**Kick-off: survey drone for the rental fleet**

A rental firm wants a new electric camera drone to hire out by the day to surveyors and farm advisers. It is to be a fixed-wing flying wing, launched from the firm's own catapults. They will take 150 a year. Hirers get an afternoon's training, pick the aircraft up by whatever sticks out, and bring it back dusty and knocked.

**Needs**
- Fly 0.9 h at 15 to 18 m/s on 22.2 V packs, to suit the firm's chargers. Motor input is up to 800 W.
- Carry the firm's camera: 300 g, body 46 x 48 x 54 mm, 1/4-20 foot. A lens up to 100 g heavier may be fitted.
- Hold the picture level through 25° of bank either way, and look anywhere from the horizon to straight down. Expect it to fly about 5° nose up.
- Take the catapult's 350 N pull through its ring of 5 mm bar, and 4 g in flight.
- Land in a clearing 40 m across among 10 m trees, without piloting skill. Touch down at no more than 4.5 m/s and fly again.
- Break down to lie on a load floor of 1.2 x 0.9 m. Take-off mass is at most 8.5 kg.
- Batteries change without tools, and a damaged wing with one key. Any wing fits any aircraft. Held up by one wing, it must stay together.
- Anyone can make the motor dead from outside. If the main supply fails, it must still come down safely.
- Dry weather, full sun, -5 to 40 °C.

**Money and shop**

The airframe, without motor, electronics, packs and camera, should cost us €2,000. Tooling for all of it is capped at €15,000. We are a short-run sheet, wood and light-metal shop. We have no laminating room, and that won't change for this job.

---

**What the brief asks of the structure**

I budget 6.5 kg. Formed skins may bring it to 7.4 kg, an estimate still to be weighed, so I use 7.4 kg for landing.

- Catapult: 350 N, or 350 / (6.5 x 9.81) = 5.5 g.
- Flight at 4 g: 65 N net lift on each outer panel, about 329 mm outboard of the joint, so 21 N m there.
- Landing: 7.4 x 3.9² / 2 = 56 J at a 3.9 m/s sink.

**Choosing the layout**

| Question | Option | Result |
|---|---|---|
| Landing | Glide onto the belly | At a glide ratio of 10, clearing 10 m trees takes 100 m. Lost |
| | Parachute from the back | Steep and needs no skill. Chosen |
| Wing break | One joint in the middle | Cuts through the camera, parachute and launch structure. Lost |
| | Two joints, 350 mm from the centreline | Panels about 1,055 mm long. Chosen |
| Propeller | Nose | Takes the camera's place and view. Lost |
| | Tail | Clear view; the canopy lines must be kept clear. Chosen |
| Skins | Laminate | No room to make it. Lost |
| | Moulded foam | Closed tools for parts this large would use up the tooling money. Lost |
| | Formed sheet on a plywood frame | One-sided moulds and flat parts. Chosen |

The span comes to about 2.4 m. Camera and avionics fill the nose, the parachute trough runs along the back, and one battery sits in each wing root close to the balance point.

**Getting down in one piece**

A 2.1 m annular canopy with a drag coefficient of 2.2 sinks at √(2 x 7.4 x 9.81 / (1.225 x 2.2 x 3.46)) = 3.9 m/s. Its riser has three legs, two to anchors on the main spar and one to the rear spar. The balance point lies between them, so the aircraft hangs level. A metre of riser keeps the lines behind the propeller.

The aircraft lands on a foam runner with a polycarbonate sole, 400 x 50 mm. The sole lies 25 mm below the launch hook. Stopping evenly in that distance gives 56 / 0.025 = 2,240 N, about 31 g. A 2 mm doubler spreads this into a 4 mm keel, on which the nose bulkhead and both spars stand.

The lid is held by a 4 mm pin through a tongue. Pulling the pin against 25 N of lid load takes roughly 15 N with friction on both sides; the latch servo gives 25 N rated and 50 N peak. A sprung plunger then pushes the lid up with 25 mm x 0.345 N/mm = 8.6 N, and the airstream takes it away. Its tether draws out the canopy.

**A wing that comes off with one key**

Each panel carries a 19.05 x 0.9 mm 7075 tube that slides into a socket running across the centre section. At 4 g the tube sees 21,400 N mm / 222 mm³ = 96 MPa, far below the yield of about 500 MPa. Two 6 mm pins set the angle, one M5 screw locks the panel, and a six-pole plug for the servo's lead mates as the panel slides home.

Outboard, 8 x 1 mm carbon caps on plywood webs carry the bending: about 15 N m over 42 mm at the joiner rib, so 360 N or 45 MPa in each cap.

**Driving the elevons**

At 18 m/s dynamic pressure is 198 Pa. On 0.035 m² of elevon that is 7 N, and 20 mm behind the hinge it needs 0.14 N m. A 1.0 N m servo with an 18 mm arm and a 26 mm horn gives 1.4 N m peak and 0.85 N m rated. The surplus is for gusts and handling. If the servo stalls, the pushrod sees 56 N at neutral and about 64 N at full throw.

**Power and propeller**

A 42 mm outrunner with two ball bearings drives a 12 x 8 inch propeller directly. It needs 0.56 N m at full throttle, and the motor is rated at 0.7. The controller is set to limit the current to 31 A: 36 A would be 800 W at 22.2 V, but 907 W on fresh packs at 25.2 V. The blades must fold: their tips reach 152 mm from the axis and the ground is only 124 mm below it. Under the canopy no airstream holds the lower blade back, so it can hang down and strike end-on. A device to keep it clear isn't in the model yet.

Two 8 Ah packs hold 355 Wh. Keeping a fifth in reserve leaves 284 / 0.9 = 316 W on average. At a glide ratio of 10, with half the power lost in motor and propeller, 18 m/s takes 7.3 N x 18 / 0.5 = 263 W, and the electronics about 20 W more.

**Holding the camera level**

Two direct-drive gimbal motors roll it ±30° and tilt it 0 to 105°. The heavier lens, at most 41 mm ahead of the tilt axis, needs 0.1 x 9.81 x 0.041 = 0.04 N m against 0.08 rated. Hard stops just beyond the driven range protect the leads when power is off. Four silicone dampers carry the mount.

**Materials and processes at 150 a year**

| Pieces | Material | Process | What it asks of the shape |
|---|---|---|---|
| Shells, panel skins, trough, lids, elevon skins | ASA, for sun | Formed, routed | Open shapes; 1.5° draft in the trough |
| Spars, ribs, webs, keel | Plywood, 2 and 4 mm | Laser | Flat, with slots and tenons that locate each other |
| Skid sole, camera dome | Polycarbonate | Formed | Even wall |
| Fins | Resin, painted | Printed | Drain holes |
| Horns, latch housing, plunger, frames | ASA | Printed | A flat face to build from |
| Servo covers | ASA, for sun | Laser | Flat |
| Elevon and hinge ribs | ABS | Laser | Flat |
| Joiners, socket | 7075-T6 tube | Sawn | Plain lengths |
| Lock tongues | 7075-T6 | Laser, tapped | Flat |
| Propeller yoke | 7075-T6 | Milled | Open slots |
| Tail ring, motor mount | 6061-T6 | Turned, drilled | Round |
| Gimbal brackets | 5052-H32 | Laser, bent | 3 mm inside radius |
| Hook, anchors | Stainless 304 | Laser | Flat |

Motors, servos, packs, radios, autopilot, canopy, carbon strip and fasteners are bought. Glass tape, 20 mm wide or 11 mm in the elevons, is laid wet in epoxy behind the seams; the shop must confirm it can do that without a laminating room.

**Wiring**

Each pack plugs into the inboard wall of its bay and has its own fuse on a board ahead of the main spar. The motor's supply loops through an arming plug that stands out of the skin. A small two-cell pack feeds the servos and autopilot through diodes, so the hatch still opens if the main packs die. Motor leads have slack so that the motor comes out of the tail before it is unplugged.

**Order of assembly and service**

1. Bond scoops, doubler, foam and sole to the lower shell.
2. Slot the centre frame together with gimbal and avionics, and bond it in.
3. Add the trough with its latch, then the upper shell.
4. Build each panel on its lower skin and close it with the upper one.
5. Fit elevons, fins, servos and motor, then panels, canopy, packs and propeller. The arming plug goes in last.

Battery lids open by spring catches. With the fin off and the pushrod unpinned, the hinge wire draws out and frees the elevon.

**Check against the brief**

| Target | Verdict |
|---|---|
| 0.9 h at 15 to 18 m/s | To be tested; 316 W available on average |
| 22.2 V, 800 W | Not shown yet: at the 31 A limit fresh packs give 31 x 25.2 = 781 W, only 2% inside, at the cost of some thrust at launch; how closely the controller holds it must be measured, and the limit lowered if it strays further. Ask the firm if its chargers take the 7.4 V backup pack |
| Camera and heavier lens | Met in steady flight, if the heavier lens is no longer: 0.04 N m needed, 0.08 rated; its length is still to come from the firm |
| 25° bank, horizon to straight down | Travel met: ±30°; 5 to 95° needed, 0 to 105° given. Picture through the dome to be tested |
| 350 N launch | To be tested; see below. The 6 mm throat takes the 5 mm ring |
| 4 g | To be tested; tube and caps have margin, glue lines need a load test |
| 40 m clearing | To be tested; wind drift depends on where it releases |
| 4.5 m/s touchdown | Open: 3.9 m/s in still air, or 4.1 m/s in the thinner air at 40 °C, under a tenth inside on an estimated mass. Weigh and drop-test it; if it's too fast, the canopy must grow. Wind adds drift; does the firm's limit count that? |
| Flies again after landing | Missed: at a full 31 g the roll arm falls short, see below. To be tested once the camera mount is stronger and the lower blade kept clear |
| 1.2 x 0.9 m floor | Met with the panels stacked on the centre section: centre section 1,082 x 788 mm with blades folded, panels about 1,055 x 600 mm |
| 8.5 kg | 6.5 kg budget, perhaps 7.4 kg; to be weighed |
| Batteries without tools, wing with one key | Met: catches, straps and plugs work by hand; one M5 screw, 3 mm key, frees a wing |
| Any wing on any aircraft | To be tested on the first batch; the joiner has 0.19 mm of play |
| Held up by one wing | To be tested; the lock bears on plywood at 0.9 MPa |
| Picked up by what sticks out, dust | Not shown: fins, pitot and aerials need a pull test; the cooling scoops have no filter, so the electronics need a dust test, and the scoops a filter if they fail it |
| Motor dead from outside | Met: pulling the arming plug breaks the motor's supply |
| Safe descent on supply failure | Provided for; to be tested |
| Sun, -5 to 40 °C | To be tested; ASA and paint face most of the sun, and the servo covers are cut from ASA sheet too, as ABS would turn brittle in it; panel skins are bonded at 40 °C to stay taut |
| €2,000, €15,000 tooling | Not costed; parts and moulds must be priced before release. Formed sheet, flat plywood, sawn tube and printed small parts serve it |

The weak spots come from my own choices and stay open. The outer hook bolts press on the plywood keel at about 27 MPa; its bearing strength has to be measured, and the bolts spread wider if it falls short. A full 31 g at the camera would overload the roll arm in torsion, so it depends on the dampers, which carry the same load. The whole mount, motor bearings and dampers included, must bear the landing at 40 °C with the heavier lens, 4.1² / (2 x 9.81 x 0.025) = 34 g; its sizes have to be worked out, and it adds mass in the nose. Printed resin fins can chip, which is why they unscrew. Formed skins cost mass.

The model that follows doesn't yet have the stronger camera mount or the blade device, and that holds up its release.

design.py (build123d, millimetres) builds the pieces and their assembly, and ends with product, the parts list, where each made piece names the folder of its shop programs. Its other words: bodies: what moves as one, the first standing still; joins: how the copies of a body hold; joints: a tree, each at 0 in the pose drawn; stops: copies that meet at the end of a range; loops: pins that close a linkage; followers: pushed along until they touch; springs: their two ends; cables: drawn only; order: each copy with the way it comes from, and how far; show: about six seconds of the product at work; along: threaded on before the wire is fixed; yearly: how many are made in a year; spec: the ratings, loads, sizes and flows of such a product; turn: leaves its place by turning; drives: what moves each axis; tools: tool points with their payload; balances: it walks, flies, swims or balances. Part 1 of 4:

FILE: design.py
import functools
import math
from bisect import bisect

from build123d import *


# The aircraft's own frame: x aft from the nose, y to the right wing, z up from the chord plane.
DATUM = 124  # the chord plane above the floor
SHELL, SKIN = 0.75, 0.6
BOND, SEAM, LID_GAP = 0.15, 0.09, 0.35  # glue line, half the glue line between two shells, room under a lid
TAPE, TAPE_T, TAPE_GLUE, RIB_NOSE = 20, 0.25, 0.2, 12  # glass tape laps the seams from inside, and the ribs stop behind it
THICK, THIN, SLOT_PLAY = 4, 2, 0.2

# Lines. Pod: x, half width, height, depth, fullness. Leading edge: y, x.
POD = [(0, 84, 80, 84, 2), (85, 84, 80, 84, 2), (200, 84, 82, 85, 2.3), (350, 84, 84, 80, 2.5), (500, 84, 78, 70, 2.5),
       (620, 80, 65, 60, 2.5), (720, 71, 52, 51, 2.4), (810, 55, 45, 45, 2.1), (890, 40, 40, 40, 2), (980, 23, 34, 34, 2)]
NOSE_R, POD_END, TAIL_R, BLEND = 84, 890, 50, 16
LEAD = [(0, 68), (80, 112), (120, 164), (160, 211), (240, 272), (300, 303), (350, 322), (480, 359), (620, 404), (760, 462), (880, 532), (1070, 680)]
TRAIL_X, TRAIL_FILLET, TRAIL_FILLET_Y, TRAIL_SWEEP = 732, 62, 125, 11
JOINT_Y, JOINT_GAP, DIHEDRAL = 350, 0.15, 4
TIP_Y = 1070  # with the fins a span of 2400, which puts the neutral point about 5% of the mean chord behind the centre of gravity
FULL_NOSE, FULL_TAIL, CAMBER, REFLEX = 0.155, 0.04, 0.12, 0.8  # a reflexed section, 11% thick
HALF_STATIONS = [0, 17, 31, 40, 46, 53, 62, 74, 83, 88, 98, 111, 125, 140, 156, 172, 190, 210, 230, 252, 275, 300, 325, 350, 375]
CENTRE_STATIONS = [-y for y in HALF_STATIONS[:0:-1]] + HALF_STATIONS
PANEL_STATIONS = [330 + 51 * k for k in range(16)]
SECTION_POINTS = 32

# Parachute trough and its lid
TROUGH_X0, TROUGH_X1, TROUGH_Y, TROUGH_FRONT_R, TROUGH_REAR_R = 80, 680, 56.5, 41, 9
TROUGH_Z, TROUGH_LAP, TROUGH_WALL, TROUGH_FLOOR, TROUGH_DRAFT, TROUGH_FILLET = 18, 1, 0.8, 1.2, 1.5, 7
WALL_SCREWS_X, WALL_SCREW_Z, WALL_NUT, FLOOR_SLOT_AT = (410, 496, 585), 29, 3.1, (554, 42)
LID_X0, LID_X1, LID_Y, LID_FRONT_R, LID_WALL = 68, 680.5, 71, 53, 1
HUMP, HUMP_X, HUMP_Y = 14, 450, 66  # the lid's crown rises to the arch
RIM_SLOTS_X, RIM_SLOT_Y, RIM_SLOT = (398, 587), 66, (38, 3.5)
TAB = (30, 2, 8)
BOWS_X, BOW, BOW_Y = (270, 480), (3, 8), 54  # they keep the lid's arch under the wing's suction
ARCH_X0, ARCH_X1, ARCH_Y, ARCH_WALL, ARCH_BAND = 681, 697, 50, 3, 1.6
OUTLET_X, OUTLET = 714, (60, 5)
HEEL, HEEL_LIP, HEEL_T, HEEL_PLAY, HEEL_EYE, ROOF, HATCH_OPEN, HATCH_LIFT = (30, 24), 10, 3, 0.3, (-10, -4), 4, 70, 120
SPRING_X, SPRING_D, SPRING_WIRE, SPRING_COILS, SPRING_FITTED, SPRING_FREE = 102, 14, 1, 13, 57, 82  # 9 N under a lid of 1 N
EJECTOR_D, EJECTOR_CROWN, EJECTOR_COLLAR, EJECTOR_STROKE, EJECTOR_PLAY, EJECTOR_CLEAR = 17.4, 2, (20, 6.7), 20, 0.3, 2
CUP_D, CUP_HIGH, CUP_FOOT = 24, 31.5, (26, 44, 2)
ACCESS_X, ACCESS, ACCESS_RIM, ACCESS_SCREWS, ACCESS_COVER = 282, (188, 76), 11, (199, 85), 1
ANCHOR_Y, ANCHOR_WIDE, ANCHOR_T, ANCHOR_Z, ANCHOR_EYE_Z, ANCHOR_BOLT_Z, ANCHOR_BOLTS = 30, 33, 2.28, (-18, 34), 27, -12, 16
WEBBING, WEBBING_T = 20, 1.5
BRIDLE_X, BRIDLE_Z, FOLD, FOLDS_X = 640, 40, 4, (490, 660, 440, 650, 410)  # where the three legs meet, and the folds of the stowed webbing
CANOPY_X0, CANOPY_X1, CANOPY_Y, CANOPY_TOP = 116, 340, 48, 70
PACK_STOP, PACK_STOP_Y = (32, 20, 26), 26

# Latch, in a frame on the trough's front wall
LATCH_Z, LATCH_PIN, LATCH_TRAVEL, LATCH_TIP, LATCH_GUIDE, LATCH_WALL = 58, 4, 10, 10.7, 14, 8
COLLAR_D, COLLAR_T, GROOVE, CRANK, CRANK_PIN, CRANK_Y = 12, 2, 2.2, 8, 2, 7
MICRO, MICRO_Y, MICRO_LUG_Y, MICRO_HOLES, MICRO_OFFSET = (12, 24, 23), 11, 16, 28, 5.5  # a 23 x 12 micro servo
TONGUE_X, TONGUE_T = 81, 4
LATCH_SCREWS, LATCH_SEAT, LATCH_PLUG_X, LATCH_PLUG_Y = ((-11, 1), (11, 1)), -0.03, 120, 36

# Root bays
BAY_X0, BAY_X1, BAY_Y0, BAY_Y1, BAY_R, BAY_FLOOR_Z = 426, 560, 170, 342, 3, -12
BAY_LAP, BAY_LID_WALL = 6, 0.8
CATCH, CATCH_PIN, CATCH_DROP, CATCH_TRAVEL, CATCH_KNOB, KNOB_D = (26, 8, 9), 3, 5.5, 8, 17, 2.4
CATCH_X, KEEPER = 531, (24, 10)  # behind the pack
LID_FRAME_Z, LID_BAR, LID_PLAY, LID_TONGUES_Y, LID_TONGUE, LID_RISE = 21, 1.6, 0.3, (215, 297), (16, 4), 30  # 3 over the pack, which may swell
PACK, PACK_X, PACK_Y, PACK_LEAD_Y = (92, 152, 30), 475, 262, -36
PLUG_X, PLUG_Z, XT60, XT60_PITCH = 541, 2, (16, 13, 8), 7.2  # XT60 plugs on edge, with a finger's room on both sides
BACKUP, BACKUP_X, XT30_AT, XT30, XT30_PITCH = (56, 30, 14), 458, (508, 4), (10, 8, 5), 5  # the backup pack in the left bay and its XT30 plug
FLOOR_TABS_X, FLOOR_TAB = (460, 510), 30
LEAD_HOLE = (555, -8, 5)
ARMING_Y, ARMING_Z, XT90, XT90_PITCH, ARMING_KNOB = -149, 17, (21, 14, 10), 11, 9  # an XT90 loop, which fits no other socket, stands out of the skin by the left bay

# Centre frame
MAIN_X, REAR_X, TAIL_X = BAY_X0 - THICK / 2, BAY_X1 + THICK / 2, 683.5
LONGERON_Y, LONGERON_X0, LONGERON_X1, LONGERON_LAP_Z = 60, 152, 700, -16
SPAR_TOP = TROUGH_Z - 0.05  # the longerons sit on the spars beside the trough, so that no slot cuts the edge that a landing stretches
BAY_RIB_Y, BAY_RIB_LAP_Z, JOINT_RIB_Y = BAY_Y0 - THIN / 2, 4, JOINT_Y - 0.05 - THICK / 2
SPAR_TAB, SPAR_TAB_Z = 14, 3
TUBE_X, TUBE_Z, SOCKET, JOINER, JOINER_Y = 408, 6, (20.637, 0.7), (19.05, 0.9), (150, 456)
PINS, PIN_D, PIN_LONG = ((352, 2), (645, 0)), 6, 16
WING_PLUG_X, WING_PLUG_Z, WING_PLUG, WING_POLES = 542, 4, (24, 12, 9), (5.6, 2)  # a six-pole MPX plug
TRAY_Z, TRAY_TAB_Y, TRAY_TAB, KEEL_TABS_X, KEEL_LAP, KEEL_TOP = -49, 32, 20, (200, 395), 12, -42
TRAILING_RIB_Y, TRAILING_TAB, FORMER_X, FORMER_Y, FORMER_OPENING = 260, 10, 780, 52, (42, 37)
SHELF_X, SHELF, SHELF_Y, SHELF_Z = 318, (56, 122), 113, -15  # low, so that the radios slide inboard under the trough
GNSS_Y, AERIAL_Y, SMA_D, SMA_LONG, SMA_THREAD, AERIAL_D, AERIALS = -95, 156, 6.35, 18, 6, 9, (70, 45)  # SMA sockets; the aerials point down from the wing
HOOK_X, HOOK_T, HOOK_BOLTS, HOOK_BOLT_Z, HOOK_LONG, HOOK_THROAT_Z, HOOK_FOOT_Z = 222, 2.28, 26, -68, 36, -90, -99
INLET_X, INLET_Y, INLET, SCOOP_X, SCOOP, SCOOP_WALL, SCOOP_FLANGE = 191, 34, (30, 22), 170, (58, 17), 1.2, 4  # two ram scoops of 400 mm2 each
SKID_X0, SKID_X1, SKID_Y, SKID_WALL = 256, 656, 25, 0.9  # a foam runner on a thin sole; it gives 25 before the hook meets the ground
FOAM_X0, FOAM_X1, DOUBLER_WALL = SKID_X0 + 8, SKID_X1 - 6, 2  # a doubler over the foam hands its load to the keel

# Outer panels, in a frame with their chord plane at z = 0
LOCK_X, LOCK_Y, LOCK_TOP = 510, 386, 26
LOCK_TONGUE, LOCK_Z = (14, 7.94), 4
WEB_X0, WEB_X1, WEB_LAP_Z, CAP, STRIP_GLUE = 426, 702, 2, (8, 1), 0.04
ROOT_TENON, INNER_TENON, OUTER_TENON, TIP_TENON, HINGE_TENON = (5, 22), (12, 9), (-1, 9), (1, 6), (0, 8)  # the webs' tenons: middle and height
STRINGER, STRINGER_SHARES, HOLE_SHARES = (2, 2), (0.28, 0.52, 0.75), (0.15, 0.4, 0.63)  # of the way from the main web to the hinge web
JOINER_RIB_Y, INNER_RIB_Y, OUTER_RIB_Y, END_RIB_Y, TIP_RIB_Y = 448, 565, 840, 965, TIP_Y - 0.1 - THICK / 2
ELEVON_Y, ELEVON_LONG, ELEVON_AFT, ELEVON_R, ELEVON_TAIL_R, ELEVON_WALL, ELEVON_GAP, ELEVON_THROW = 678, 600, 58, 7.8, 1.2, 0.5, 2, 20
SHROUD, HINGE_WEB, HINGE_WIRE, HINGE_HOLE, HINGE_SLOT, ELEVON_RIB = -6, -13, 1.9, 2, 5, 3
GUIDE_D, GUIDE_HOLE, BUSH_LONG, ELEVON_TAPE = 3, 3.1, 4.6, 45  # tubes lead the hinge wire from end to end
COVER_AHEAD, COVER_ALONG, COVER, COVER_WINDOW, COVER_SCREWS, COVER_R, COVER_T, COVER_SEAT = -159, -211, 70, (28, 40), 57, 4, 1.5, -1.7
COVER_WINDOW_X, COVER_HOLES, COVER_HOLE = 7, ((-14, -17), (-14, 17), (27, 0)), 2.5
SERVO, SERVO_Y0, SERVO_Z, SERVO_SHAFT_X, SERVO_LUGS = (30, 35, 10), -3, -7.5, 6, 37  # a 30 x 35 x 10 wing servo
LINK_Y, ARM, HORN, LINK_T, CLEVIS, CLEVIS_WIDE, CLEVIS_PIN = -9, 18, 26, 2.4, 22, 4.6, 1.6
SPLINE_D, SPLINE_LONG, OUTPUT_DEEP, WIRE_BEND_R, WIRE_HOOK = 5, 3, 10, 4, 7
SERVO_PLUG, SERVO_PLUG_AT = (8, 12, 2.6), (-29.45, 2, -6)  # a three-pole servo plug, 2.54 pitch
FIN_BEND_R, FIN_CANT, FIN_LEAN, FIN_WALL, FIN_ROOT = 50, 52, 45, 0.8, 3
FIN = [(0, 0, 0, 1), (15, 11, 4, 0.95), (30, 22, 8, 0.9), (45, 33, 12, 0.85), (75, 54, 21, 0.76), (105, 75, 30, 0.7), (135, 96, 39, 0.68),
       (165, 117, 47, 0.66), (195, 138, 53, 0.66), (215, 157, 53, 0.66)]  # along the spine, leading and trailing edge aft of the tip's, thinning
FIN_SCREWS_X, FIN_BOSS, FIN_WEB_SWEEPS, FIN_WEB, FIN_DRAINS_X = (730, 785), 10, (43, 37), (1.2, 150), (706, 760, 820)
BUMPER_AT, BUMPER = (714, 930, -4), (46, 24)  # a blister that keeps the tip and the elevon off the ground

# Drive
RING_D, RING_FLARE, RING_BORE, RING_FACE, RING_LONG, MOUNT_PCD = 79.8, 0.5, 66, 6, 10, 73
MOUNT_D, MOUNT_T, MOUNT_SPIGOT, MOUNT_HOLE, VENT_D, VENT_PCD = 81, 2.5, 1.5, 12, 16, 42
SMALL_VENT_D, SMALL_VENT_PCD = 10, 51
MOTOR_D, MOTOR_LONG, MOTOR_BASE, MOTOR_PCD, MOTOR_TAP, SHAFT_D, SHAFT_OUT = 42, 48, 8, 25, 6.5, 5, 20  # a 42 mm outrunner: four M3 on 25
MOTOR_PLUG, MOTOR_PLUG_Z, MOTOR_POLES = (20, 21, 8), -26.6, 6  # an MR60 pair, plugged by hand outside the tail on slack leads
ADAPTER_X, SET_SCREW_X, SHAFT_FLAT, STUD_LONG, YOKE_X, YOKE, YOKE_FLOOR, YOKE_PILOT = 897, 902, 2, 25, 906, (58, 16, 14), 2.5, 1.5
BLADE_ROOT, BLADE_R, PIVOT_Y, PIVOT_HOLE, PROP_PITCH = 8, 4.5, 23, 3.1, 203  # 12 x 8 folding blades with an 8 mm root
PIVOT_LONG, PIVOT_PLAIN = 22, 15  # the plain shank bears in both cheeks
BLADE = [(14, 8.6, 7.4), (26, 18, 5.5), (40, 24, 4.2), (60, 27, 3.2), (85, 24, 2.4), (108, 18, 1.7), (123, 11, 1.2), (129, 5, 0.8)]
SPINNER_R, SPINNER_BAND, SPINNER_LONG, SPINNER_TIP, SPINNER_T = 18.45, 6, 30, 5, 0.76

# Camera and avionics
EYE_X, CAMERA_Z, CAMERA, CAMERA_FRONT, CAMERA_Y, LENS_D, LENS_OUT = 70, -31, (46, 48, 54), 21, -4, 38, 20
FOOT_D, FOOT_HOLE, FOOT_SCREW = 6.35, 6.6, 7  # ISO 1222: 1/4-20, 4.5 into the camera at most
GIMBAL_T, GIMBAL_BEND, GIMBAL_WIDE, BRACKET_R, CRADLE_Y, ARM_BACK = 2.66, 3, 28, 10, 24.4, 60
GIMBAL_MOTOR, GIMBAL_PCD, DAMPER, DAMPERS = (35, 16), 19, 10, (52, 54)
ROLL_X = EYE_X + ARM_BACK + GIMBAL_T
PLATE_X = ROLL_X + GIMBAL_MOTOR[1]
NOSE_X = PLATE_X + GIMBAL_T + DAMPER + THICK / 2
CAMERA_ROLL, CAMERA_TILT = 30, 105  # straight down is 95 in level flight
ROLL_STOP, TILT_STOPS = 34, (-3.6, 107.8)  # hard stops just beyond the controller's range spare the leads
POST_LONG, POST_STUD, POST_FLATS, TILT_POST = 18, 6, 5.5, (9.5, 21)
STOP_FINGER, ROLL_FINGER, TILT_FINGER, POST_EAR, STOP_CORNER = 10, 41, 26, (20, 26), 3  # the brackets' fingers meet the posts
WINDOW_DOWN, WINDOW_Z, SEAL_Z, DOME_SCREW_Z, DOME_Z = 60, 53, (50.6, 52.8), 47.5, 43.5  # planes across the window's axis, from the nose's centre
DOME_GAP, DOME_WALL, DOME_SCREW_ANGLES = 1.35, 1, (20, 90, 160, 225, 315)
DOME_BOSS, DOME_BOSS_SAG, DOME_INSERT, SEAL_T = (11, 5.5), 0.18, 6, 2  # in the round of the nose a boss stands on its rim
PITOT_Z, PITOT_D, PITOT_OUT = 14, 6, 40
BOARD, BOARD_AT, BOARD_HOLES, BOARD_T, STANDOFF = (100, 54), (282, 29), (92, 46), 1.6, 8
VIDEO, VIDEO_X = (50, 100, 24), 201
AUTOPILOT, AUTOPILOT_AT, PAD = (85, 45, 16), (278, -30), 3
ESC, ESC_AT = (60, 34, 16), (378, 29)
MODEM, GNSS, CONTROLLER = (33, 57, 12), (50, 15), (36, 36, 9)
POWER_LEAD, PHASE_LEAD, CORE = 3.6, 3.2, 1.2
PADS = {"left plus": (38, -19), "left minus": (38, -11.8), "right plus": (38, -3.6), "right minus": (38, 3.6), "motor minus": (38, 11.8), "motor plus": (38, 19),
        "autopilot": (-34, -21), "servos": (-18, -21), "backup": (-6, -21), "payload": (-44, 0)}  # on the power board
PORTS = {"power": (-30, 16), "servos": (-14, 16), "modem": (2, 16), "motor": (34, 16), "right elevon": (34, 2), "left elevon": (34, -10),
         "position": (-16, -14), "gimbal": (-37, 8), "latch": (-37, -2), "pitot": (-37, -14)}  # on the autopilot

CUT, COMMON = Mode.SUBTRACT, Mode.INTERSECT
LOW = (Align.CENTER, Align.CENTER, Align.MIN)


def tan(degrees):
    return math.tan(math.radians(degrees))


def sin(degrees):
    return math.sin(math.radians(degrees))


def cos(degrees):
    return math.cos(math.radians(degrees))


def steps(first, last, count):
    return [first + (last - first) * k / count for k in range(count + 1)]


def crowded(first, last, count):
    """Steps that crowd towards both ends."""
    return [first + (last - first) * (1 - cos(a)) / 2 for a in steps(0, 180, count)]


def corners(across, along):
    return [(i * across / 2, k * along / 2) for i in (-1, 1) for k in (-1, 1)]


def circle_of(diameter, first=45):
    return [(diameter / 2 * cos(first + 90 * k), diameter / 2 * sin(first + 90 * k)) for k in range(4)]


# ---------------------------------------------------------------- the lines of the airframe (the inside of the skin)
def fair(rows, column=1):
    """A batten through one column of a table of offsets."""
    xs, vs = [r[0] for r in rows], [r[column] for r in rows]
    h, m = [b - a for a, b in zip(xs, xs[1:])], [0.0] * len(rows)
    for _ in range(40):
        for i in range(1, len(h)):
            m[i] = (6 * ((vs[i + 1] - vs[i]) / h[i] - (vs[i] - vs[i - 1]) / h[i - 1]) - h[i - 1] * m[i - 1] - h[i] * m[i + 1]) / (2 * (h[i - 1] + h[i]))

    @functools.cache
    def batten(x):
        i = min(max(bisect(xs, x) - 1, 0), len(h) - 1)
        b = (x - xs[i]) / h[i]
        a = 1 - b
        return a * vs[i] + b * vs[i + 1] + ((a**3 - a) * m[i] + (b**3 - b) * m[i + 1]) * h[i] ** 2 / 6

    return batten


def ramp(value, radius):
    """max(value, 0) with its corner rounded."""
    return radius * math.log1p(math.exp(value / radius)) if value < 30 * radius else value


lead = fair([(-y, x) for y, x in LEAD[:0:-1]] + LEAD)
pod_width, pod_height, pod_depth, pod_fullness = (fair(POD, k) for k in (1, 2, 3, 4))


def trail(y):
    return TRAIL_X + TRAIL_FILLET * math.exp(-((y / TRAIL_FILLET_Y) ** 2)) + ramp(abs(y) - JOINT_Y, 15) * tan(TRAIL_SWEEP)


def aerofoil(x, front, back):
    """The camber line's height and the square of half the thickness."""
    u = min(max((x - front) / (back - front), 0), 1)
    return CAMBER * (back - front) * u * (1 - u) * (REFLEX - u), (x - front) * (back - x) * (FULL_NOSE + (FULL_TAIL - FULL_NOSE) * u) ** 2


def off(x, y, z):
    """About how far a point lies outside the lines: the wing and the pod, filleted into each other."""
    front, back = lead(y), trail(y)
    camber, square = aerofoil(x, front, back)
    core = ramp(square, 40)
    wing = math.sqrt((z - camber) ** 2 + core - square + max(front - x, x - back, 0) ** 2) - math.sqrt(core)
    wide, high, n = pod_width(x), (pod_height if z > 0 else pod_depth)(x), pod_fullness(x)
    ends = max(1 - x / NOSE_R, 0) + max(x - POD_END - 10, 0) / TAIL_R
    pod = (math.hypot(ends, (abs(y / wide) ** n + abs(z / high) ** n) ** (1 / n)) - 1) * wide
    return wing - ramp(wing - pod, BLEND)


def crossing(distance, inside, outside):
    for _ in range(22):
        middle = (inside + outside) / 2
        inside, outside = (middle, outside) if distance(middle) < 0 else (inside, middle)
    return (inside + outside) / 2


def seen_from(place):
    """off() in the coordinates of a place."""
    plane = Plane(place)
    rows = list(zip(plane.origin, plane.x_dir, plane.y_dir, plane.z_dir))
    return lambda u, v, w: off(*(o + u * a + v * b + w * c for o, a, b, c in rows))


def normal(x, y, z, lines=off):
    e = 0.01
    return Vector(lines(x + e, y, z) - lines(x - e, y, z), lines(x, y + e, z) - lines(x, y - e, z), lines(x, y, z + e) - lines(x, y, z - e)).normalized()


def chord(y):
    return tuple(crossing(lambda x: off(x, y, 0), (lead(y) + trail(y)) / 2, end) for end in (-20, 975))


def height(x, y, out=0.0, side=1, lines=off, inside=0):
    """z of the upper or lower surface, out beyond the lines."""
    z = crossing(lambda z: lines(x, y, z), inside, side * 120)
    return z + out / normal(x, y, z, lines).Z if out else z


def tangent(x, y, out, heading):
    """A place on the upper surface, z along its normal."""
    z, up = height(x, y, out), normal(x, y, height(x, y))
    return Location(Plane((x, y, z), x_dir=Vector(heading) - up * up.dot(Vector(heading)), z_dir=up))


def wing_section(y, side, out):
    points = []
    for k, x in enumerate(crowded(*chord(y), SECTION_POINTS)):
        rim = k in (0, SECTION_POINTS)
        z = side * SEAM if rim else height(x, y, side=side)
        n = normal(x, y, z)
        n = Vector(n.X, n.Y, 0).normalized() if rim else n
        points.append(Vector(x, y, z) + out * (Vector(n.X, 0, n.Z) / (1 - n.Y**2) if abs(y) > 320 else n))
    return Edge.make_spline(points, parameters=list(range(SECTION_POINTS + 1)))


def band(outer, inner):
    return Wire([outer, Edge.make_line(outer @ 1, inner @ 1), inner, Edge.make_line(inner @ 0, outer @ 0)])


def closed(edge, z):
    """An open section, closed at the height z by flaring sides."""
    a, b = edge @ 0, edge @ 1
    along = Vector(b.X - a.X, b.Y - a.Y, 0).normalized() * 0.15
    c, d = Vector(b.X, b.Y, z) + along * abs(z - b.Z), Vector(a.X, a.Y, z) - along * abs(z - a.Z)
    return Wire([edge, Edge.make_line(b, c), Edge.make_line(c, d), Edge.make_line(d, a)])


def half_skin(stations, side, wall):
    return Solid.make_loft([band(wing_section(y, side, wall), wing_section(y, side, 0)) for y in stations])


def cross_sections(xs, across, top):
    return [Edge.make_spline([(x, y, top(x, y)) for y in steps(*across(x), 20)], parameters=list(range(21))) for x in xs]


def under(xs, across, top, floor):
    """The solid between a patch of surface and a floor."""
    return Solid.make_loft([closed(edge, floor) for edge in cross_sections(xs, across, top)])


def panel_between(xs, across, outer, inner):
    return Solid.make_loft([band(a, b) for a, b in zip(cross_sections(xs, across, outer), cross_sections(xs, across, inner))])


BACK_XS, BAY_XS, SKID_XS = steps(60, 708, 27), steps(BAY_X0 - 20, BAY_X1 + 20, 6), steps(SKID_X0 - 5, SKID_X1 + 5, 20)


def back_across(x):
    wide = 76 - 26 * math.exp((BACK_XS[0] - x) / 28)
    return -wide, wide


def bay_across(x):
    return BAY_Y0 - 20, BAY_Y1 + 20


def skid_across(x):
    return -SKID_Y - 50, SKID_Y + 50


def doubler_across(x):
    return -SKID_Y - 35, SKID_Y + 35


def lid_height(x, y, out=0.0):
    """The parachute lid's underside, or out beyond it."""
    return height(x, y, SHELL + LID_GAP + out) + HUMP * max((x - HUMP_X) / (LID_X1 - HUMP_X), 0) ** 2 * max(1 - (y / HUMP_Y) ** 2, 0) ** 2


@functools.cache
def under_lid():
    return under(BACK_XS, back_across, lambda x, y: lid_height(x, y, -BOND), 0)


# ---------------------------------------------------------------- places
def upright(x, y, heading):
    """A plate on edge: its x runs along the heading, its y points up."""
    return Pos(x, y, 0) * Rot(0, 0, heading) * Rot(90, 0, 0)


def facing(x, y, z, way, x_dir=None):
    return Location(Plane((x, y, z), x_dir=x_dir, z_dir=way))


AFT, AHEAD, RIGHT, LEFT, UP, DOWN = (1, 0, 0), (-1, 0, 0), (0, 1, 0), (0, -1, 0), (0, 0, 1), (0, 0, -1)
AIR = Pos(0, 0, DATUM)
PANEL = Pos(0, JOINT_Y, 0) * Rot(DIHEDRAL, 0, 0) * Pos(0, -JOINT_Y, 0)
HINGE_X = TRAIL_X + (ELEVON_Y - JOINT_Y) * tan(TRAIL_SWEEP) - ELEVON_AFT / cos(TRAIL_SWEEP)
HINGE = Pos(HINGE_X, ELEVON_Y, 0) * Rot(0, 0, -TRAIL_SWEEP)  # in the panel: y along the elevon's axis
on_hinge = seen_from(HINGE)
COVER_Z = height(COVER_AHEAD, COVER_ALONG, SKIN, lines=on_hinge)
COVER_TILT = math.degrees(math.asin(normal(COVER_AHEAD, COVER_ALONG, COVER_Z, on_hinge).X))
POCKET = Pos(COVER_AHEAD, COVER_ALONG, COVER_Z) * Rot(0, COVER_TILT, 0)  # in the hinge's frame: the servo cover's middle
SHAFT = POCKET * Pos(SERVO_SHAFT_X, LINK_Y, SERVO_Z)
ARM_END, HORN_END = (SHAFT * Pos(0, 0, ARM)).position, Vector(0, COVER_ALONG + LINK_Y, HORN)
LINK_LONG = (HORN_END - ARM_END).length
LINK = Location(Plane(ARM_END, x_dir=HORN_END - ARM_END, z_dir=(HORN_END - ARM_END).cross(Vector(RIGHT))))
FLANK = math.degrees(math.asin((ELEVON_R - ELEVON_TAIL_R) / (ELEVON_AFT + SKIN - ELEVON_TAIL_R)))
SADDLE = Pos(0, HORN_END.Y, 0) * Rot(0, FLANK, 0) * Pos(0, 0, ELEVON_R + 0.05)
FIN_AT = Pos(0, TIP_Y, 0) * Rot(FIN_LEAN, 0, 0)  # in the panel: y from the fin's root to its tip
WEB_Y0, WEB_Y1 = JOINT_Y + THICK / 2, TIP_RIB_Y
WEB_SWEEP = math.degrees(math.atan2(WEB_X1 - WEB_X0, WEB_Y1 - WEB_Y0))
WEB = upright(WEB_X0, WEB_Y0, 90 - WEB_SWEEP)
REAR_WEB = HINGE * upright(HINGE_WEB, 0, 90)
ROOT_RIB = upright(0, JOINT_Y + 0.05 + THICK / 2, 0)
MIDDLE_RIB = HINGE * upright(0, 0, 0)
END_RIB_ALONG = ELEVON_LONG / 2 + ELEVON_GAP + ELEVON_RIB / 2
KEEL = upright(0, -HOOK_T / 2 - THICK / 2, 0)
LATCH = Pos(TROUGH_X0 - TROUGH_LAP - (LATCH_Z - TROUGH_Z) * tan(TROUGH_DRAFT), 0, LATCH_Z) * Rot(0, -TROUGH_DRAFT, 0)
GROOVE_X = -LATCH_GUIDE - COLLAR_T - GROOVE / 2
CRANK_X, CRANK_Z = GROOVE_X - LATCH_TRAVEL / 2, -CRANK - LATCH_PIN / 2 - CRANK_PIN / 2 - 0.2
CRANK_LEAN = math.degrees(math.asin(LATCH_TRAVEL / 2 / CRANK))
CRANK_AT = LATCH * Pos(CRANK_X, 0, CRANK_Z) * Rot(0, CRANK_LEAN, 0)
MICRO_SCREWS = [(CRANK_X, CRANK_Z - MICRO_OFFSET + k * MICRO_HOLES / 2) for k in (-1, 1)]
HATCH = Pos(ARCH_X0, 0, lid_height(LID_X1, 0))  # the lid tips up about the arch's front edge
CUP = Pos(SPRING_X, 0, TROUGH_Z + TROUGH_FLOOR + 0.02)
# The canopy pulls each anchor against its spar; the centre of gravity lies between the two spars, so the aircraft hangs level
ANCHOR_X, REAR_ANCHOR_X = MAIN_X - THICK / 2 - ANCHOR_T, REAR_X + THICK / 2
BAY_X, BAY_Y = (BAY_X0 + BAY_X1) / 2, (BAY_Y0 + BAY_Y1) / 2
CATCHES = [tangent(CATCH_X, y - way * (CATCH[0] / 2 + 1), SHELL + LID_GAP - BOND, (0, way, 0)) * Pos(CATCH[0] / 2, 0, 0) for y, way in ((BAY_Y0, -1), (BAY_Y1, 1))]
LID_WAY, LID_DRAW = (cos(LID_RISE), 0, sin(LID_RISE)), 400  # a bay lid is drawn off its tongues this way
ARMING_AT = facing(REAR_X + THICK / 2 + 0.05 + XT90[2] / 2, ARMING_Y, ARMING_Z, UP, RIGHT)
EYE = Pos(EYE_X, 0, CAMERA_Z)
WINDOW = facing(NOSE_R, 0, 0, (-cos(WINDOW_DOWN), 0, -sin(WINDOW_DOWN)), RIGHT)
PITOT = facing(0, 0, PITOT_Z, AHEAD, RIGHT)
PIVOT_X = YOKE_X + YOKE_FLOOR + BLADE_R + 0.05


def on_lines(start, ray):
    """Where a ray from inside the pod meets the lines."""
    return start + ray * crossing(lambda r: off(*(start + ray * r)), 0, 130)


def round_window(z, angle):
    """A point of the lines in a plane across the window's axis."""
    centre = (WINDOW * Pos(0, 0, z)).position
    return on_lines(centre, (WINDOW * Pos(cos(angle), sin(angle), z)).position - centre)


DOME_SCREWS = [facing(*point, normal(*point)) for point in (round_window(DOME_SCREW_Z, angle) for angle in DOME_SCREW_ANGLES)]


# ---------------------------------------------------------------- features
def block(x0, x1, y0, y1, z0, z1, mode=Mode.ADD):
    with Locations((x0, y0, z0)):
        Box(x1 - x0, y1 - y0, z1 - z0, align=Align.MIN, mode=mode)


def rod(axis, centres, d, first, last, mode=Mode.ADD):
    """Round bosses or holes along an axis; a centre has the other two coordinates."""
    k = "xyz".index(axis)
    with Locations(*[facing(*c[:k], first, *c[k:], (AFT, RIGHT, UP)[k]) for c in centres]):
        Cylinder(d / 2, last - first, align=LOW, mode=mode)


def window(u0, u1, v0, v1, radius=0, mode=CUT):
    with Locations(((u0 + u1) / 2, (v0 + v1) / 2)):
        RectangleRounded(u1 - u0, v1 - v0, radius, mode=mode) if radius else Rectangle(u1 - u0, v1 - v0, mode=mode)


def slots(centres, wide, high):
    """Slots that take a tab or a part of that size."""
    with Locations(*centres):
        Rectangle(wide + SLOT_PLAY, high + SLOT_PLAY, mode=CUT)


def laps(us, thick, z, side):
    """Half-lap slots from the upper or lower edge to the height z."""
    slots([(u, z + side * 100) for u in us], thick, 200)


def holes(centres, d):
    with Locations(*centres):
        Circle(d / 2, mode=CUT)


def rounded_plan(x0, x1, half, front_r, rear_r=0):
    with BuildSketch() as plan:
        window(x0, x1, -half, half, mode=Mode.ADD)
        fillet(plan.vertices().group_by(Axis.X)[0], front_r)
        if rear_r:
            fillet(plan.vertices().group_by(Axis.X)[-1], rear_r)
    return plan.sketch


def trough_plan(more=0.0):
    return rounded_plan(TROUGH_X0 - more, TROUGH_X1 + more, TROUGH_Y + more, TROUGH_FRONT_R + more, TROUGH_REAR_R + more)


def headroom(place, wide, u, side):
    """How far a plate can reach up or down under the skin and its glue."""
    lines = seen_from(place)
    return min(side * crossing(lambda v: lines(u + du, v, w), 0, side * 120) for du in (-BOND, BOND) for w in (-wide / 2 - BOND / 2, wide / 2 + BOND / 2)) - BOND


def rib_edge(place, wide, us, side, inset=0.0):
    """The edge of a plate that stands under the skin."""
    return Edge.make_spline([(u, side * (headroom(place, wide, u, side) - inset)) for u in us])


def rib_outline(place, wide, us, inset=0.0):
    return Face(band(rib_edge(place, wide, us, -1, inset), rib_edge(place, wide, us, 1, inset)))


def plate(sketch, thick):
    with BuildPart() as part:
        extrude(sketch, thick / 2, both=True)
    return part.part


def other_hand(part):
    with BuildPart() as mirrored:
        add(part.mirror(Plane.XZ))
    return mirrored.part


# ---------------------------------------------------------------- skins and lids
def shell_openings():
    """What is cut from the upper shell, seen from above."""
    with BuildSketch() as cuts:
        add(trough_plan())
        with Locations((BAY_X, -BAY_Y), (BAY_X, BAY_Y)):
            RectangleRounded(BAY_X1 - BAY_X0, BAY_Y1 - BAY_Y0, BAY_R)
        with Locations(*[(x, side * RIM_SLOT_Y) for x in RIM_SLOTS_X for side in (-1, 1)]):
            SlotOverall(*RIM_SLOT)
        with Locations((OUTLET_X, 0)):
            SlotOverall(*OUTLET, rotation=90)
        with Locations((ARMING_AT.position.X, ARMING_Y)):
            RectangleRounded(XT90[2] + 2, XT90[0] + 2, 2)
    return cuts.sketch


def belly_openings():
    with BuildSketch() as cuts:
        with BuildLine():
            Spline(*[tuple(round_window(WINDOW_Z, angle))[:2] for angle in steps(0, 360, 48)[:-1]], periodic=True)  # the camera's window
        make_face()
        with Locations((INLET_X, -INLET_Y), (INLET_X, INLET_Y)):
            RectangleRounded(*INLET, 6)
        with Locations((HOOK_X, 0)):
            SlotOverall(HOOK_LONG + 5, RIM_SLOT[1])
        with Locations((SHELF_X, -AERIAL_Y), (SHELF_X, AERIAL_Y)):
            Circle(AERIAL_D / 2 - 0.5)
    return cuts.sketch


def make_upper_shell():
    with BuildPart() as shell:
        add(half_skin(CENTRE_STATIONS, 1, SHELL))
        block(-20, POD_END - JOINT_GAP, JOINT_GAP - JOINT_Y, JOINT_Y - JOINT_GAP, -20, 120, COMMON)
        extrude(shell_openings(), 120, mode=CUT)
        rod("x", [(0, PITOT_Z)], PITOT_D + 0.2, -10, 10, CUT)
    return shell.part


def make_lower_shell():
    with BuildPart() as shell:
        add(half_skin(CENTRE_STATIONS, -1, SHELL))
        block(-20, POD_END - JOINT_GAP, JOINT_GAP - JOINT_Y, JOINT_Y - JOINT_GAP, -120, 20, COMMON)
        extrude(belly_openings(), -120, mode=CUT)
        with Locations(*DOME_SCREWS):
            Cylinder(3.8 / 2, 6, mode=CUT)
    return shell.part


def tape_section(x, y):
    """Square to the seam at a point of it."""
    outward = normal(x, y, 0)
    place = upright(x, y, math.degrees(math.atan2(-outward.Y, -outward.X)))
    lines, points = seen_from(place), []
    for reach in steps(-TAPE / 2, TAPE / 2, 16):
        angle = crossing(lambda a: lines(abs(reach) * cos(a), reach * sin(a), 0), 0, 120)
        point = Vector(abs(reach) * cos(angle), reach * sin(angle))
        n = normal(*point, lines)
        points.append((point, Vector(n.X, n.Y) / (1 - n.Z**2)))
    return place * band(*[Edge.make_spline([point - n * inset for point, n in points], parameters=list(range(17))) for inset in (TAPE_GLUE, TAPE_GLUE + TAPE_T)])


def seam_tape(ys, end):
    """Laid wet into the lower half; the upper half closes over it. Trailing edges close on a bead of epoxy"""
    return Solid.make_loft([tape_section(chord(y)[end], y) for y in ys])


def make_nose_tape():
    half = steps(0, 72, 6) + [78, 82, 84, 86, 89, 93, 98, 105] + steps(115, JOINT_Y - THICK - 2, 14)
    with BuildPart() as tape:
        add(seam_tape([-y for y in half[:0:-1]] + half, 0))
        block(-5, 20, -11, 11, 3, 30, CUT)  # round the pitot's socket
    return tape.part


@functools.cache
def make_right_tail_tape():
    with BuildPart() as tape:
        add(seam_tape(steps(44, 76, 10), 1))
    return tape.part


def make_left_tail_tape():
    return other_hand(make_right_tail_tape())


@functools.cache
def make_right_panel_tape():
    with BuildPart() as tape:
        add(seam_tape(steps(JOINT_Y + THICK + 5, TIP_Y - THICK - 2, 20), 0))
    return tape.part


def make_left_panel_tape():
    return other_hand(make_right_panel_tape())


def skin_openings(side):
    """What is cut from a panel's skin, seen from above: the elevon's bay and, on top, the servo pocket and the lock's hole."""
    with BuildSketch() as cuts:
        with Locations(HINGE * Pos(SHROUD + 50, 0)):
            RectangleRounded(100, ELEVON_LONG + 2 * ELEVON_GAP, 2)
        if side > 0:
            with Locations(HINGE * Pos(COVER_AHEAD, COVER_ALONG)):
                RectangleRounded(COVER + 1, COVER + 1, COVER_R + 0.5)
            with Locations((LOCK_X, LOCK_Y + LOCK_TOP * sin(DIHEDRAL))):
                Circle(6)
    return cuts.sketch


def egg(size, inset=0.0):
    with BuildPart() as solid:
        with BuildSketch(Plane.XZ):
            Ellipse(size[0] - inset, size[1] - inset)
            window(-80, 80, -80, 0)
        revolve(axis=Axis.X)
    return solid.part


def bumper(inset=0.0):
    return Pos(BUMPER_AT) * egg(BUMPER, inset)


@functools.cache
def make_right_scoop():
    """A hood over an inlet, open to the front, on a flange for the glue."""
    at = Pos(SCOOP_X, INLET_Y, height(SCOOP_X, INLET_Y, SHELL, -1))
    belly = lambda out: under(steps(SCOOP_X - 70, SCOOP_X + 70, 6), lambda _: (INLET_Y - 25, INLET_Y + 25), lambda x, y: height(x, y, SHELL + BOND + out, -1), -40)
    with BuildPart() as scoop:
        add(at * egg(SCOOP, -SCOOP_FLANGE) & belly(SCOOP_WALL))
        add(at * egg(SCOOP))
        add(at * egg(SCOOP, SCOOP_WALL), mode=CUT)
        add(belly(0), mode=CUT)
        block(0, SCOOP_X, 0, 80, -120, 0, CUT)
    return scoop.part


def make_left_scoop():
    return other_hand(make_right_scoop())


@functools.cache
def panel_skin(side):
    """Bonded to its frame at 40 C, so that it lies taut in the field."""
    with BuildPart() as skin:
        add(half_skin(PANEL_STATIONS, side, SKIN))
        if side < 0:
            x, y, _ = BUMPER_AT
            add(bumper() - under(steps(x - 55, x + 55, 6), lambda _: (y - 32, y + 32), lambda u, v: height(u, v, SKIN / 2, side), 30))
            add(bumper(SKIN), mode=CUT)
        block(200, 1000, TIP_Y - JOINT_GAP, TIP_Y + 100, -60, 60, CUT)
        split(bisect_by=Plane((0, JOINT_Y + JOINT_GAP, 0), z_dir=(0, cos(DIHEDRAL), -sin(DIHEDRAL))))
        extrude(skin_openings(side), 60, both=True, mode=CUT)
    return skin.part


def make_right_upper_skin():
    return panel_skin(1)


def make_right_lower_skin():
    return panel_skin(-1)


def make_left_upper_skin():
    return other_hand(panel_skin(1))


def make_left_lower_skin():
    return other_hand(panel_skin(-1))


def tub(wall=0.0, floor=0.0):
    """The solid within the trough's outer face, less a wall and a floor."""
    with BuildPart() as solid:
        extrude(Pos(0, 0, TROUGH_Z + floor) * trough_plan(TROUGH_LAP - wall), 80, taper=-TROUGH_DRAFT)
        fillet(solid.edges().group_by(Axis.Z)[0], TROUGH_FILLET - floor)
    return solid.part


def floor_openings():
    with BuildSketch() as cuts:
        with Locations((ACCESS_X, 0)):
            RectangleRounded(*ACCESS, 8)
        with Locations(*[(ANCHOR_X + ANCHOR_T / 2, side * ANCHOR_Y) for side in (-1, 1)], (REAR_ANCHOR_X + ANCHOR_T / 2, 0)):
            SlotOverall(ANCHOR_WIDE + 5, RIM_SLOT[1], rotation=90)
        with Locations(*[(FLOOR_SLOT_AT[0], side * FLOOR_SLOT_AT[1]) for side in (-1, 1)]):
            SlotOverall(*RIM_SLOT)
    return cuts.sketch


ACCESS_HOLES = [(ACCESS_X + x, y) for x, y in corners(*ACCESS_SCREWS)]
WALL_HOLES = [(x, WALL_SCREW_Z) for x in WALL_SCREWS_X]
WALL_Y = TROUGH_Y + TROUGH_LAP - TROUGH_WALL + (WALL_SCREW_Z - TROUGH_Z - 3) * tan(TROUGH_DRAFT)  # under the screws' heads


def make_trough():
    with BuildPart() as trough:
        add(tub())
        add(tub(TROUGH_WALL, TROUGH_FLOOR), mode=CUT)
        add(under(BACK_XS, back_across, lambda x, y: height(x, y, -BOND), 0), mode=COMMON)
        extrude(floor_openings(), TROUGH_Z + 3, mode=CUT)
        rod("z", ACCESS_HOLES, 3.4, 0, TROUGH_Z + 3, CUT)
        rod("y", WALL_HOLES, 3.4, -LONGERON_Y, LONGERON_Y, CUT)
        with Locations(LATCH):
            rod("x", [(0, 0)], LATCH_PIN + 1, -3, 3, CUT)
            rod("x", LATCH_SCREWS, 3.4, -3, 3, CUT)
    return trough.part


def lid_plan():
    return rounded_plan(LID_X0, LID_X1, LID_Y, LID_FRONT_R)


def make_parachute_lid():
    with BuildPart() as lid:
        add(panel_between(BACK_XS, back_across, lambda x, y: lid_height(x, y, LID_WALL), lid_height))
        extrude(lid_plan(), 120, mode=COMMON)
    return lid.part


def lid_bow(x):
    edge = lambda inset: Edge.make_spline([(y, min(lid_height(x + k * BOW[0] / 2, y, -BOND - inset) for k in (-1, 1))) for y in steps(-BOW_Y, BOW_Y, 16)])
    return plate(Face(band(edge(BOW[1]), edge(0))), BOW[0])


def make_front_lid_bow():
    return lid_bow(BOWS_X[0])


def make_rear_lid_bow():
    return lid_bow(BOWS_X[1])


def bay_lid_plan():
    with BuildSketch() as plan:
        window(BAY_X0 - BAY_LAP, BAY_X1 + BAY_LAP, BAY_Y0 - BAY_LAP, BAY_Y1 + BAY_LAP, BAY_R + BAY_LAP, Mode.ADD)
        with Locations(*[(CATCH_X, (catch * Pos(-CATCH_KNOB + CATCH_TRAVEL / 2, 0, 0)).position.Y) for catch in CATCHES]):
            SlotOverall(CATCH_TRAVEL + 5, RIM_SLOT[1], rotation=90, mode=CUT)
    return plan.sketch


def bay_lid_height(x, y, out=0.0):
    return height(x, y, SHELL + LID_GAP + out)


@functools.cache
def make_right_bay_lid():
    with BuildPart() as lid:
        add(panel_between(BAY_XS, bay_across, lambda x, y: bay_lid_height(x, y, BAY_LID_WALL), bay_lid_height))
        extrude(bay_lid_plan(), 60, mode=COMMON)
    return lid.part


def make_left_bay_lid():
    return other_hand(make_right_bay_lid())


@functools.cache
def make_right_lid_frame():
    """Stiffens a bay lid and locates it in its opening; two tongues hold its front edge down in the main spar."""
    front, back, inner, outer = BAY_X0 + LID_PLAY, CATCH_X - CATCH[1] / 2 - 1, BAY_Y0 + LID_PLAY, BAY_Y1 - LID_PLAY
    bars, top = [inner + LID_BAR / 2, *LID_TONGUES_Y, outer - LID_BAR / 2], lambda x: LID_FRAME_Z + LID_TONGUE[1] + (x - BAY_X0) * tan(LID_RISE)
    with BuildPart() as frame:
        with BuildSketch(Plane.XY.offset(LID_FRAME_Z)):
            window(front, back, inner, outer, BAY_R, Mode.ADD)
            for first, last in zip(bars, bars[1:]):
                window(front + LID_BAR, back - 3 * LID_BAR, first + LID_BAR / 2, last - LID_BAR / 2, BAY_R)
        extrude(amount=15)
        add(under(BAY_XS, bay_across, lambda x, y: bay_lid_height(x, y, -BOND), 0), mode=COMMON)
        with BuildSketch(*[Plane.XZ.offset(-y) for y in LID_TONGUES_Y]):
            root, tip = front + LID_BAR / 2, BAY_X0 - THICK
            Polygon((tip, LID_FRAME_Z), (root, LID_FRAME_Z), (root, top(root)), (tip, top(tip)), align=None)
        extrude(amount=LID_TONGUE[0] / 2, both=True)
    return frame.part


def make_left_lid_frame():
    return other_hand(make_right_lid_frame())


def skid_plan():
    with BuildSketch() as plan:
        window(SKID_X0, SKID_X1, -SKID_Y, SKID_Y, mode=Mode.ADD)
    return plan.sketch


def skid_height(x, y, out=0.0):
    """The sole's inside, or out beyond it: flat under the centre of gravity, and up to the belly at both ends."""
    middle, half, flat = (SKID_X0 + SKID_X1) / 2, (SKID_X1 - SKID_X0) / 2, SKID_WALL - DATUM
    line = lambda u: flat + (height(u, 0, SHELL + BOND, -1) - flat) * ((u - middle) / half) ** 4
    return line(x) - out * math.hypot(1, line(x + 0.5) - line(x - 0.5))


def doubler_plan():
    with BuildSketch() as plan:
        window(FOAM_X0, FOAM_X1, -SKID_Y, SKID_Y, mode=Mode.ADD)
    return plan.sketch


def doubler_height(x, y, out=0.0):
    """The doubler's inside, or out beyond it."""
    return height(x, y, SHELL + BOND + out, -1)


def make_belly_doubler():
    with BuildPart() as doubler:
        add(panel_between(SKID_XS, doubler_across, lambda x, y: doubler_height(x, y, DOUBLER_WALL), doubler_height))
        extrude(doubler_plan(), -DATUM, mode=COMMON)
    return doubler.part


def make_skid_pad():
    xs = steps(FOAM_X0, FOAM_X1, 20)
    sole, belly = Edge.make_spline([(x, skid_height(x, 0, -BOND)) for x in xs]), Edge.make_spline([(x, doubler_height(x, 0, DOUBLER_WALL)) for x in xs])
    return plate(Face(band(sole, belly)), SKID_Y)


def make_belly_skid():
    with BuildPart() as skid:
        add(panel_between(SKID_XS, skid_across, lambda x, y: skid_height(x, y, SKID_WALL), skid_height))
        extrude(skid_plan(), -2 * DATUM, mode=COMMON)
    return skid.part


DOME_OUT = SHELL + DOME_GAP  # its inside, beyond the lines
CHIN = [Pos(NOSE_R, 0, 0) * Rot(0, angle, 0) for angle in steps(99, 0, 9)] + [Pos(x, 0, 0) for x in steps(NOSE_R, NOSE_X + 1, 5)[1:]]


def chin(out, first, last=100):
    """A slice of the pod across the window's axis, out beyond the lines; in the window's frame."""
    sections = []
    for place in CHIN:
        rays = [(place * Pos(0, sin(angle), -cos(angle))).position - place.position for angle in steps(-66, 66, 16)]
        points = [on_lines(place.position, ray) for ray in rays]
        arc = Edge.make_spline([point + ray * out / normal(*point).dot(ray) for point, ray in zip(points, rays)], parameters=list(range(17)))
        sections.append(Wire([arc, Edge.make_line(arc @ 1, arc @ 0)]))
    with BuildPart() as solid:
        add(WINDOW.inverse() * Solid.make_loft(sections))
        block(-150, 150, -150, 150, first, last, COMMON)
    return solid.part


def make_camera_dome():
    with BuildPart() as dome:
        add(chin(DOME_OUT + DOME_WALL, DOME_Z))
        add(chin(DOME_OUT, DOME_Z - 1), mode=CUT)
        with Locations(*[WINDOW.inverse() * at * Pos(0, 0, DOME_OUT) for at in DOME_SCREWS]):
            Cylinder(2.9 / 2, 6, mode=CUT)
    return dome.part


def make_dome_seal():
    with BuildPart() as seal:
        add(chin(DOME_OUT, *SEAL_Z))
        add(chin(DOME_OUT - SEAL_T, DOME_Z), mode=CUT)
    return seal.part


def make_dome_boss():
    """Its insert stands through the shell, and stops the dome when the seal is squeezed by a third."""
    r, deep = DOME_BOSS[0] / 2, DOME_BOSS[1]
    return turned([(1.75, 0), (r, 0), (r, -deep), (0, -deep), (0, 1.2 - deep), (1.75, 1.2 - deep)])


def elevon_section(inset=0.0):
    """A round nose on the hinge axis, straight flanks and a round trailing edge."""
    r, tail_r, tail_x = ELEVON_R - inset, ELEVON_TAIL_R - inset, ELEVON_AFT + SKIN - ELEVON_TAIL_R
    with BuildSketch() as section:
        with BuildLine():
            ThreePointArc((r * sin(FLANK), r * cos(FLANK)), (-r, 0), (r * sin(FLANK), -r * cos(FLANK)))
            ThreePointArc((tail_x + tail_r * sin(FLANK), tail_r * cos(FLANK)), (tail_x + tail_r, 0), (tail_x + tail_r * sin(FLANK), -tail_r * cos(FLANK)))
            for side in (-1, 1):
                Line((r * sin(FLANK), side * r * cos(FLANK)), (tail_x + tail_r * sin(FLANK), side * tail_r * cos(FLANK)))
        make_face()
    return section.sketch

def make_elevon_skin():
    with BuildPart() as skin:
        with BuildSketch(Plane.XZ):
            add(elevon_section())
            add(elevon_section(ELEVON_WALL), mode=CUT)
            window(-20, 80, -20, SEAM)
        extrude(amount=ELEVON_LONG / 2, both=True)
        with BuildSketch():
            with Locations((-ELEVON_R, 0)):
                SlotOverall(2 * ELEVON_R + 2 * HINGE_SLOT, HINGE_SLOT)
        extrude(amount=20, mode=CUT)
    return skin.part


ELEVON_HALF, ELEVON_TAPE_R = (ELEVON_LONG - HINGE_SLOT) / 2, ELEVON_R - ELEVON_WALL - BOND


def make_elevon_rib():
    with BuildSketch() as rib:
        add(elevon_section(ELEVON_WALL + BOND))
        window(ELEVON_AFT - 8, 80, -10, 10)
        window(-20, SLOT_PLAY - (ELEVON_TAPE_R - TAPE_T) * cos(ELEVON_TAPE), -10, 10)
        holes([(0, 0)], GUIDE_HOLE)
    return plate(rib.sketch, ELEVON_RIB)


def make_elevon_tape():
    with BuildPart() as tape:
        with BuildSketch(Plane.XZ):
            Circle(ELEVON_TAPE_R)
            Circle(ELEVON_TAPE_R - TAPE_T, mode=CUT)
            Polygon((0, 0), (-ELEVON_R, ELEVON_R * tan(ELEVON_TAPE)), (-ELEVON_R, -ELEVON_R * tan(ELEVON_TAPE)), align=None, mode=COMMON)
        extrude(amount=ELEVON_HALF / 2, both=True)
    return tape.part


def fin_section(along, front, back, thinning, out):
    """The tip's section, thinned, on the fin's spine: an arc up from the wing, then a straight."""
    bend = min(math.degrees(along / FIN_BEND_R), FIN_CANT)
    straight = along - FIN_BEND_R * math.radians(bend)
    place = Pos(0, TIP_Y + FIN_BEND_R * sin(bend) + straight * cos(bend), FIN_BEND_R * (1 - cos(bend)) + straight * sin(bend)) * Rot(bend, 0, 0)
    front, back, edges = lead(TIP_Y) + front, trail(TIP_Y) + back, []
    for side in (1, -1):
        rows = [(x, *aerofoil(x, front, back)) for x in crowded(front, back, 16)]
        line = [Vector(x, 0, thinning * (camber + side * math.sqrt(max(square, 0)))) for x, camber, square in rows]
        ways = [Vector(UP) * side] + [(b - a).normalized() for a, b in zip(line, line[2:])] + [Vector(DOWN) * side]
        edges.append(Edge.make_spline([p + Vector(-t.Z, 0, t.X) * side * out for p, t in zip(line, ways)], parameters=list(range(17))))
    return FIN_AT.inverse() * place * Wire(edges)


@functools.cache
def make_right_fin():
    inside, root = FIN[:-1] + [(FIN[-1][0] - 1, FIN[-1][1] - 1, *FIN[-1][2:])], Rot(-FIN_LEAN, 0, 0)
    screws, drains = ([root * facing(x, FIN_ROOT, 0, RIGHT, AFT) for x in xs] for xs in (FIN_SCREWS_X, FIN_DRAINS_X))
    with BuildPart() as hollow:
        add(Solid.make_loft([fin_section(*row, 0) for row in inside]))
        split(bisect_by=Plane(screws[0]))
        with Locations(*screws):
            Cylinder(FIN_BOSS / 2, 65, align=LOW, mode=CUT)
        with Locations(*[root * Pos(x, 0, 0) * Rot(0, 0, -sweep) for x, sweep in zip(FIN_SCREWS_X, FIN_WEB_SWEEPS)]):
            Box(FIN_WEB[0], 2 * FIN_WEB[1], 400, mode=CUT)
    with BuildPart() as fin:
        add(Solid.make_loft([fin_section(*row, FIN_WALL) for row in FIN]))
        add(hollow.part, mode=CUT)
        with Locations(*screws):
            Cylinder(3.4 / 2, 2 * FIN_ROOT + 2, mode=CUT)
            Cylinder(7 / 2, 65, align=LOW, mode=CUT)  # for the driver
        with Locations(*drains):
            Cylinder(5 / 2, 2 * FIN_ROOT + 2, mode=CUT)  # the resin drains here
    return fin.part


def make_left_fin():
    return other_hand(make_right_fin())


# ---------------------------------------------------------------- centre frame
SPAR_END, SPAR_SHOULDER = JOINT_RIB_Y - THICK / 2, LONGERON_Y + (THIN + SLOT_PLAY) / 2
LONGERONS, BAY_RIBS = (-LONGERON_Y, LONGERON_Y), (-BAY_RIB_Y, BAY_RIB_Y)
TRAY_SLOTS = [(side * TRAY_TAB_Y, TRAY_Z - THIN + THICK / 2) for side in (-1, 1)]  # no slot is narrower than its plate is thick
REAR_ANCHOR_HOLES = [(k * ANCHOR_BOLTS / 2, ANCHOR_BOLT_Z) for k in (-1, 1)]
ANCHOR_HOLES = [(side * ANCHOR_Y + y, z) for side in (-1, 1) for y, z in REAR_ANCHOR_HOLES]
DAMPER_HOLES = [(y, CAMERA_Z + z) for y, z in corners(*DAMPERS)]
FLOOR_SLOTS = [(x, BAY_FLOOR_Z - THIN / 2) for x in FLOOR_TABS_X]
HOOK_HOLES = [(HOOK_X + k * HOOK_BOLTS / 2, HOOK_BOLT_Z) for k in (-1, 0, 1)]
BOARD_POSTS = [(BOARD_AT[0] + x, BOARD_AT[1] + y) for x, y in corners(*BOARD_HOLES)]


def keel_lap(x):
    """The height at which a frame stands on the keel."""
    return KEEL_LAP - round(pod_depth(x))


def spar_outline(x, thick):
    half = steps(0, 140, 20) + steps(160, SPAR_END, 7)
    with BuildSketch() as spar:
        add(rib_outline(upright(x, 0, 90), thick, [-u for u in half[:0:-1]] + half))
        with Locations(*[(side * (SPAR_END - SLOT_PLAY), SPAR_TAB_Z) for side in (-1, 1)]):
            Rectangle(2 * THICK, SPAR_TAB)
        window(-SPAR_SHOULDER, SPAR_SHOULDER, SPAR_TOP, 120)
        laps(BAY_RIBS, THIN, BAY_RIB_LAP_Z, 1)
        laps([KEEL.position.Y], THICK, keel_lap(x), -1)
        holes([(-112, 4), (112, 4)], 22)
        window(-50, -8, -44, -21, 6)
        window(8, 50, -44, -21, 6)
    return spar.sketch


def make_main_spar():
    with BuildSketch() as spar:
        add(spar_outline(MAIN_X, THICK))
        slots(TRAY_SLOTS, TRAY_TAB, THICK)
        slots([(side * y, LID_FRAME_Z + LID_TONGUE[1] / 2) for y in LID_TONGUES_Y for side in (-1, 1)], LID_TONGUE[0] + 1, LID_TONGUE[1] + SLOT_PLAY)
        holes(ANCHOR_HOLES, 3.2)
    return plate(spar.sketch, THICK)


def make_rear_spar():
    with BuildSketch() as spar:
        add(spar_outline(REAR_X, THICK))
        slots([(side * (TRAILING_RIB_Y + (THICK - THIN) / 2), SPAR_TAB_Z) for side in (-1, 1)], THICK, TRAILING_TAB)
        holes(REAR_ANCHOR_HOLES, 3.2)
    return plate(spar.sketch, THICK)


def make_nose_bulkhead():
    with BuildSketch() as bulkhead:
        add(rib_outline(upright(NOSE_X, 0, 90), THICK, steps(-70, 70, 20)))
        window(-80, 80, TROUGH_Z - 0.05, 120)
        laps(LONGERONS, THIN, LONGERON_LAP_Z, 1)
        laps([KEEL.position.Y], THICK, keel_lap(NOSE_X), -1)
        slots(TRAY_SLOTS, TRAY_TAB, THICK)
        holes(DAMPER_HOLES, 3.2)
        holes([(-44, -24), (44, -24)], 16)
    return plate(bulkhead.sketch, THICK)


def make_tail_bulkhead():
    with BuildSketch() as bulkhead:
        add(rib_outline(upright(TAIL_X, 0, 90), THIN, steps(-72, 72, 20)))
        laps(LONGERONS, THIN, LONGERON_LAP_Z, 1)
        with Locations((0, -2)):
            Ellipse(48, 42, mode=CUT)
    return plate(bulkhead.sketch, THIN)


def make_tail_former():
    with BuildSketch() as former:
        add(rib_outline(upright(FORMER_X, 0, 90), THIN, steps(-FORMER_Y, FORMER_Y, 20)))
        Ellipse(*FORMER_OPENING, mode=CUT)
    return plate(former.sketch, THIN)
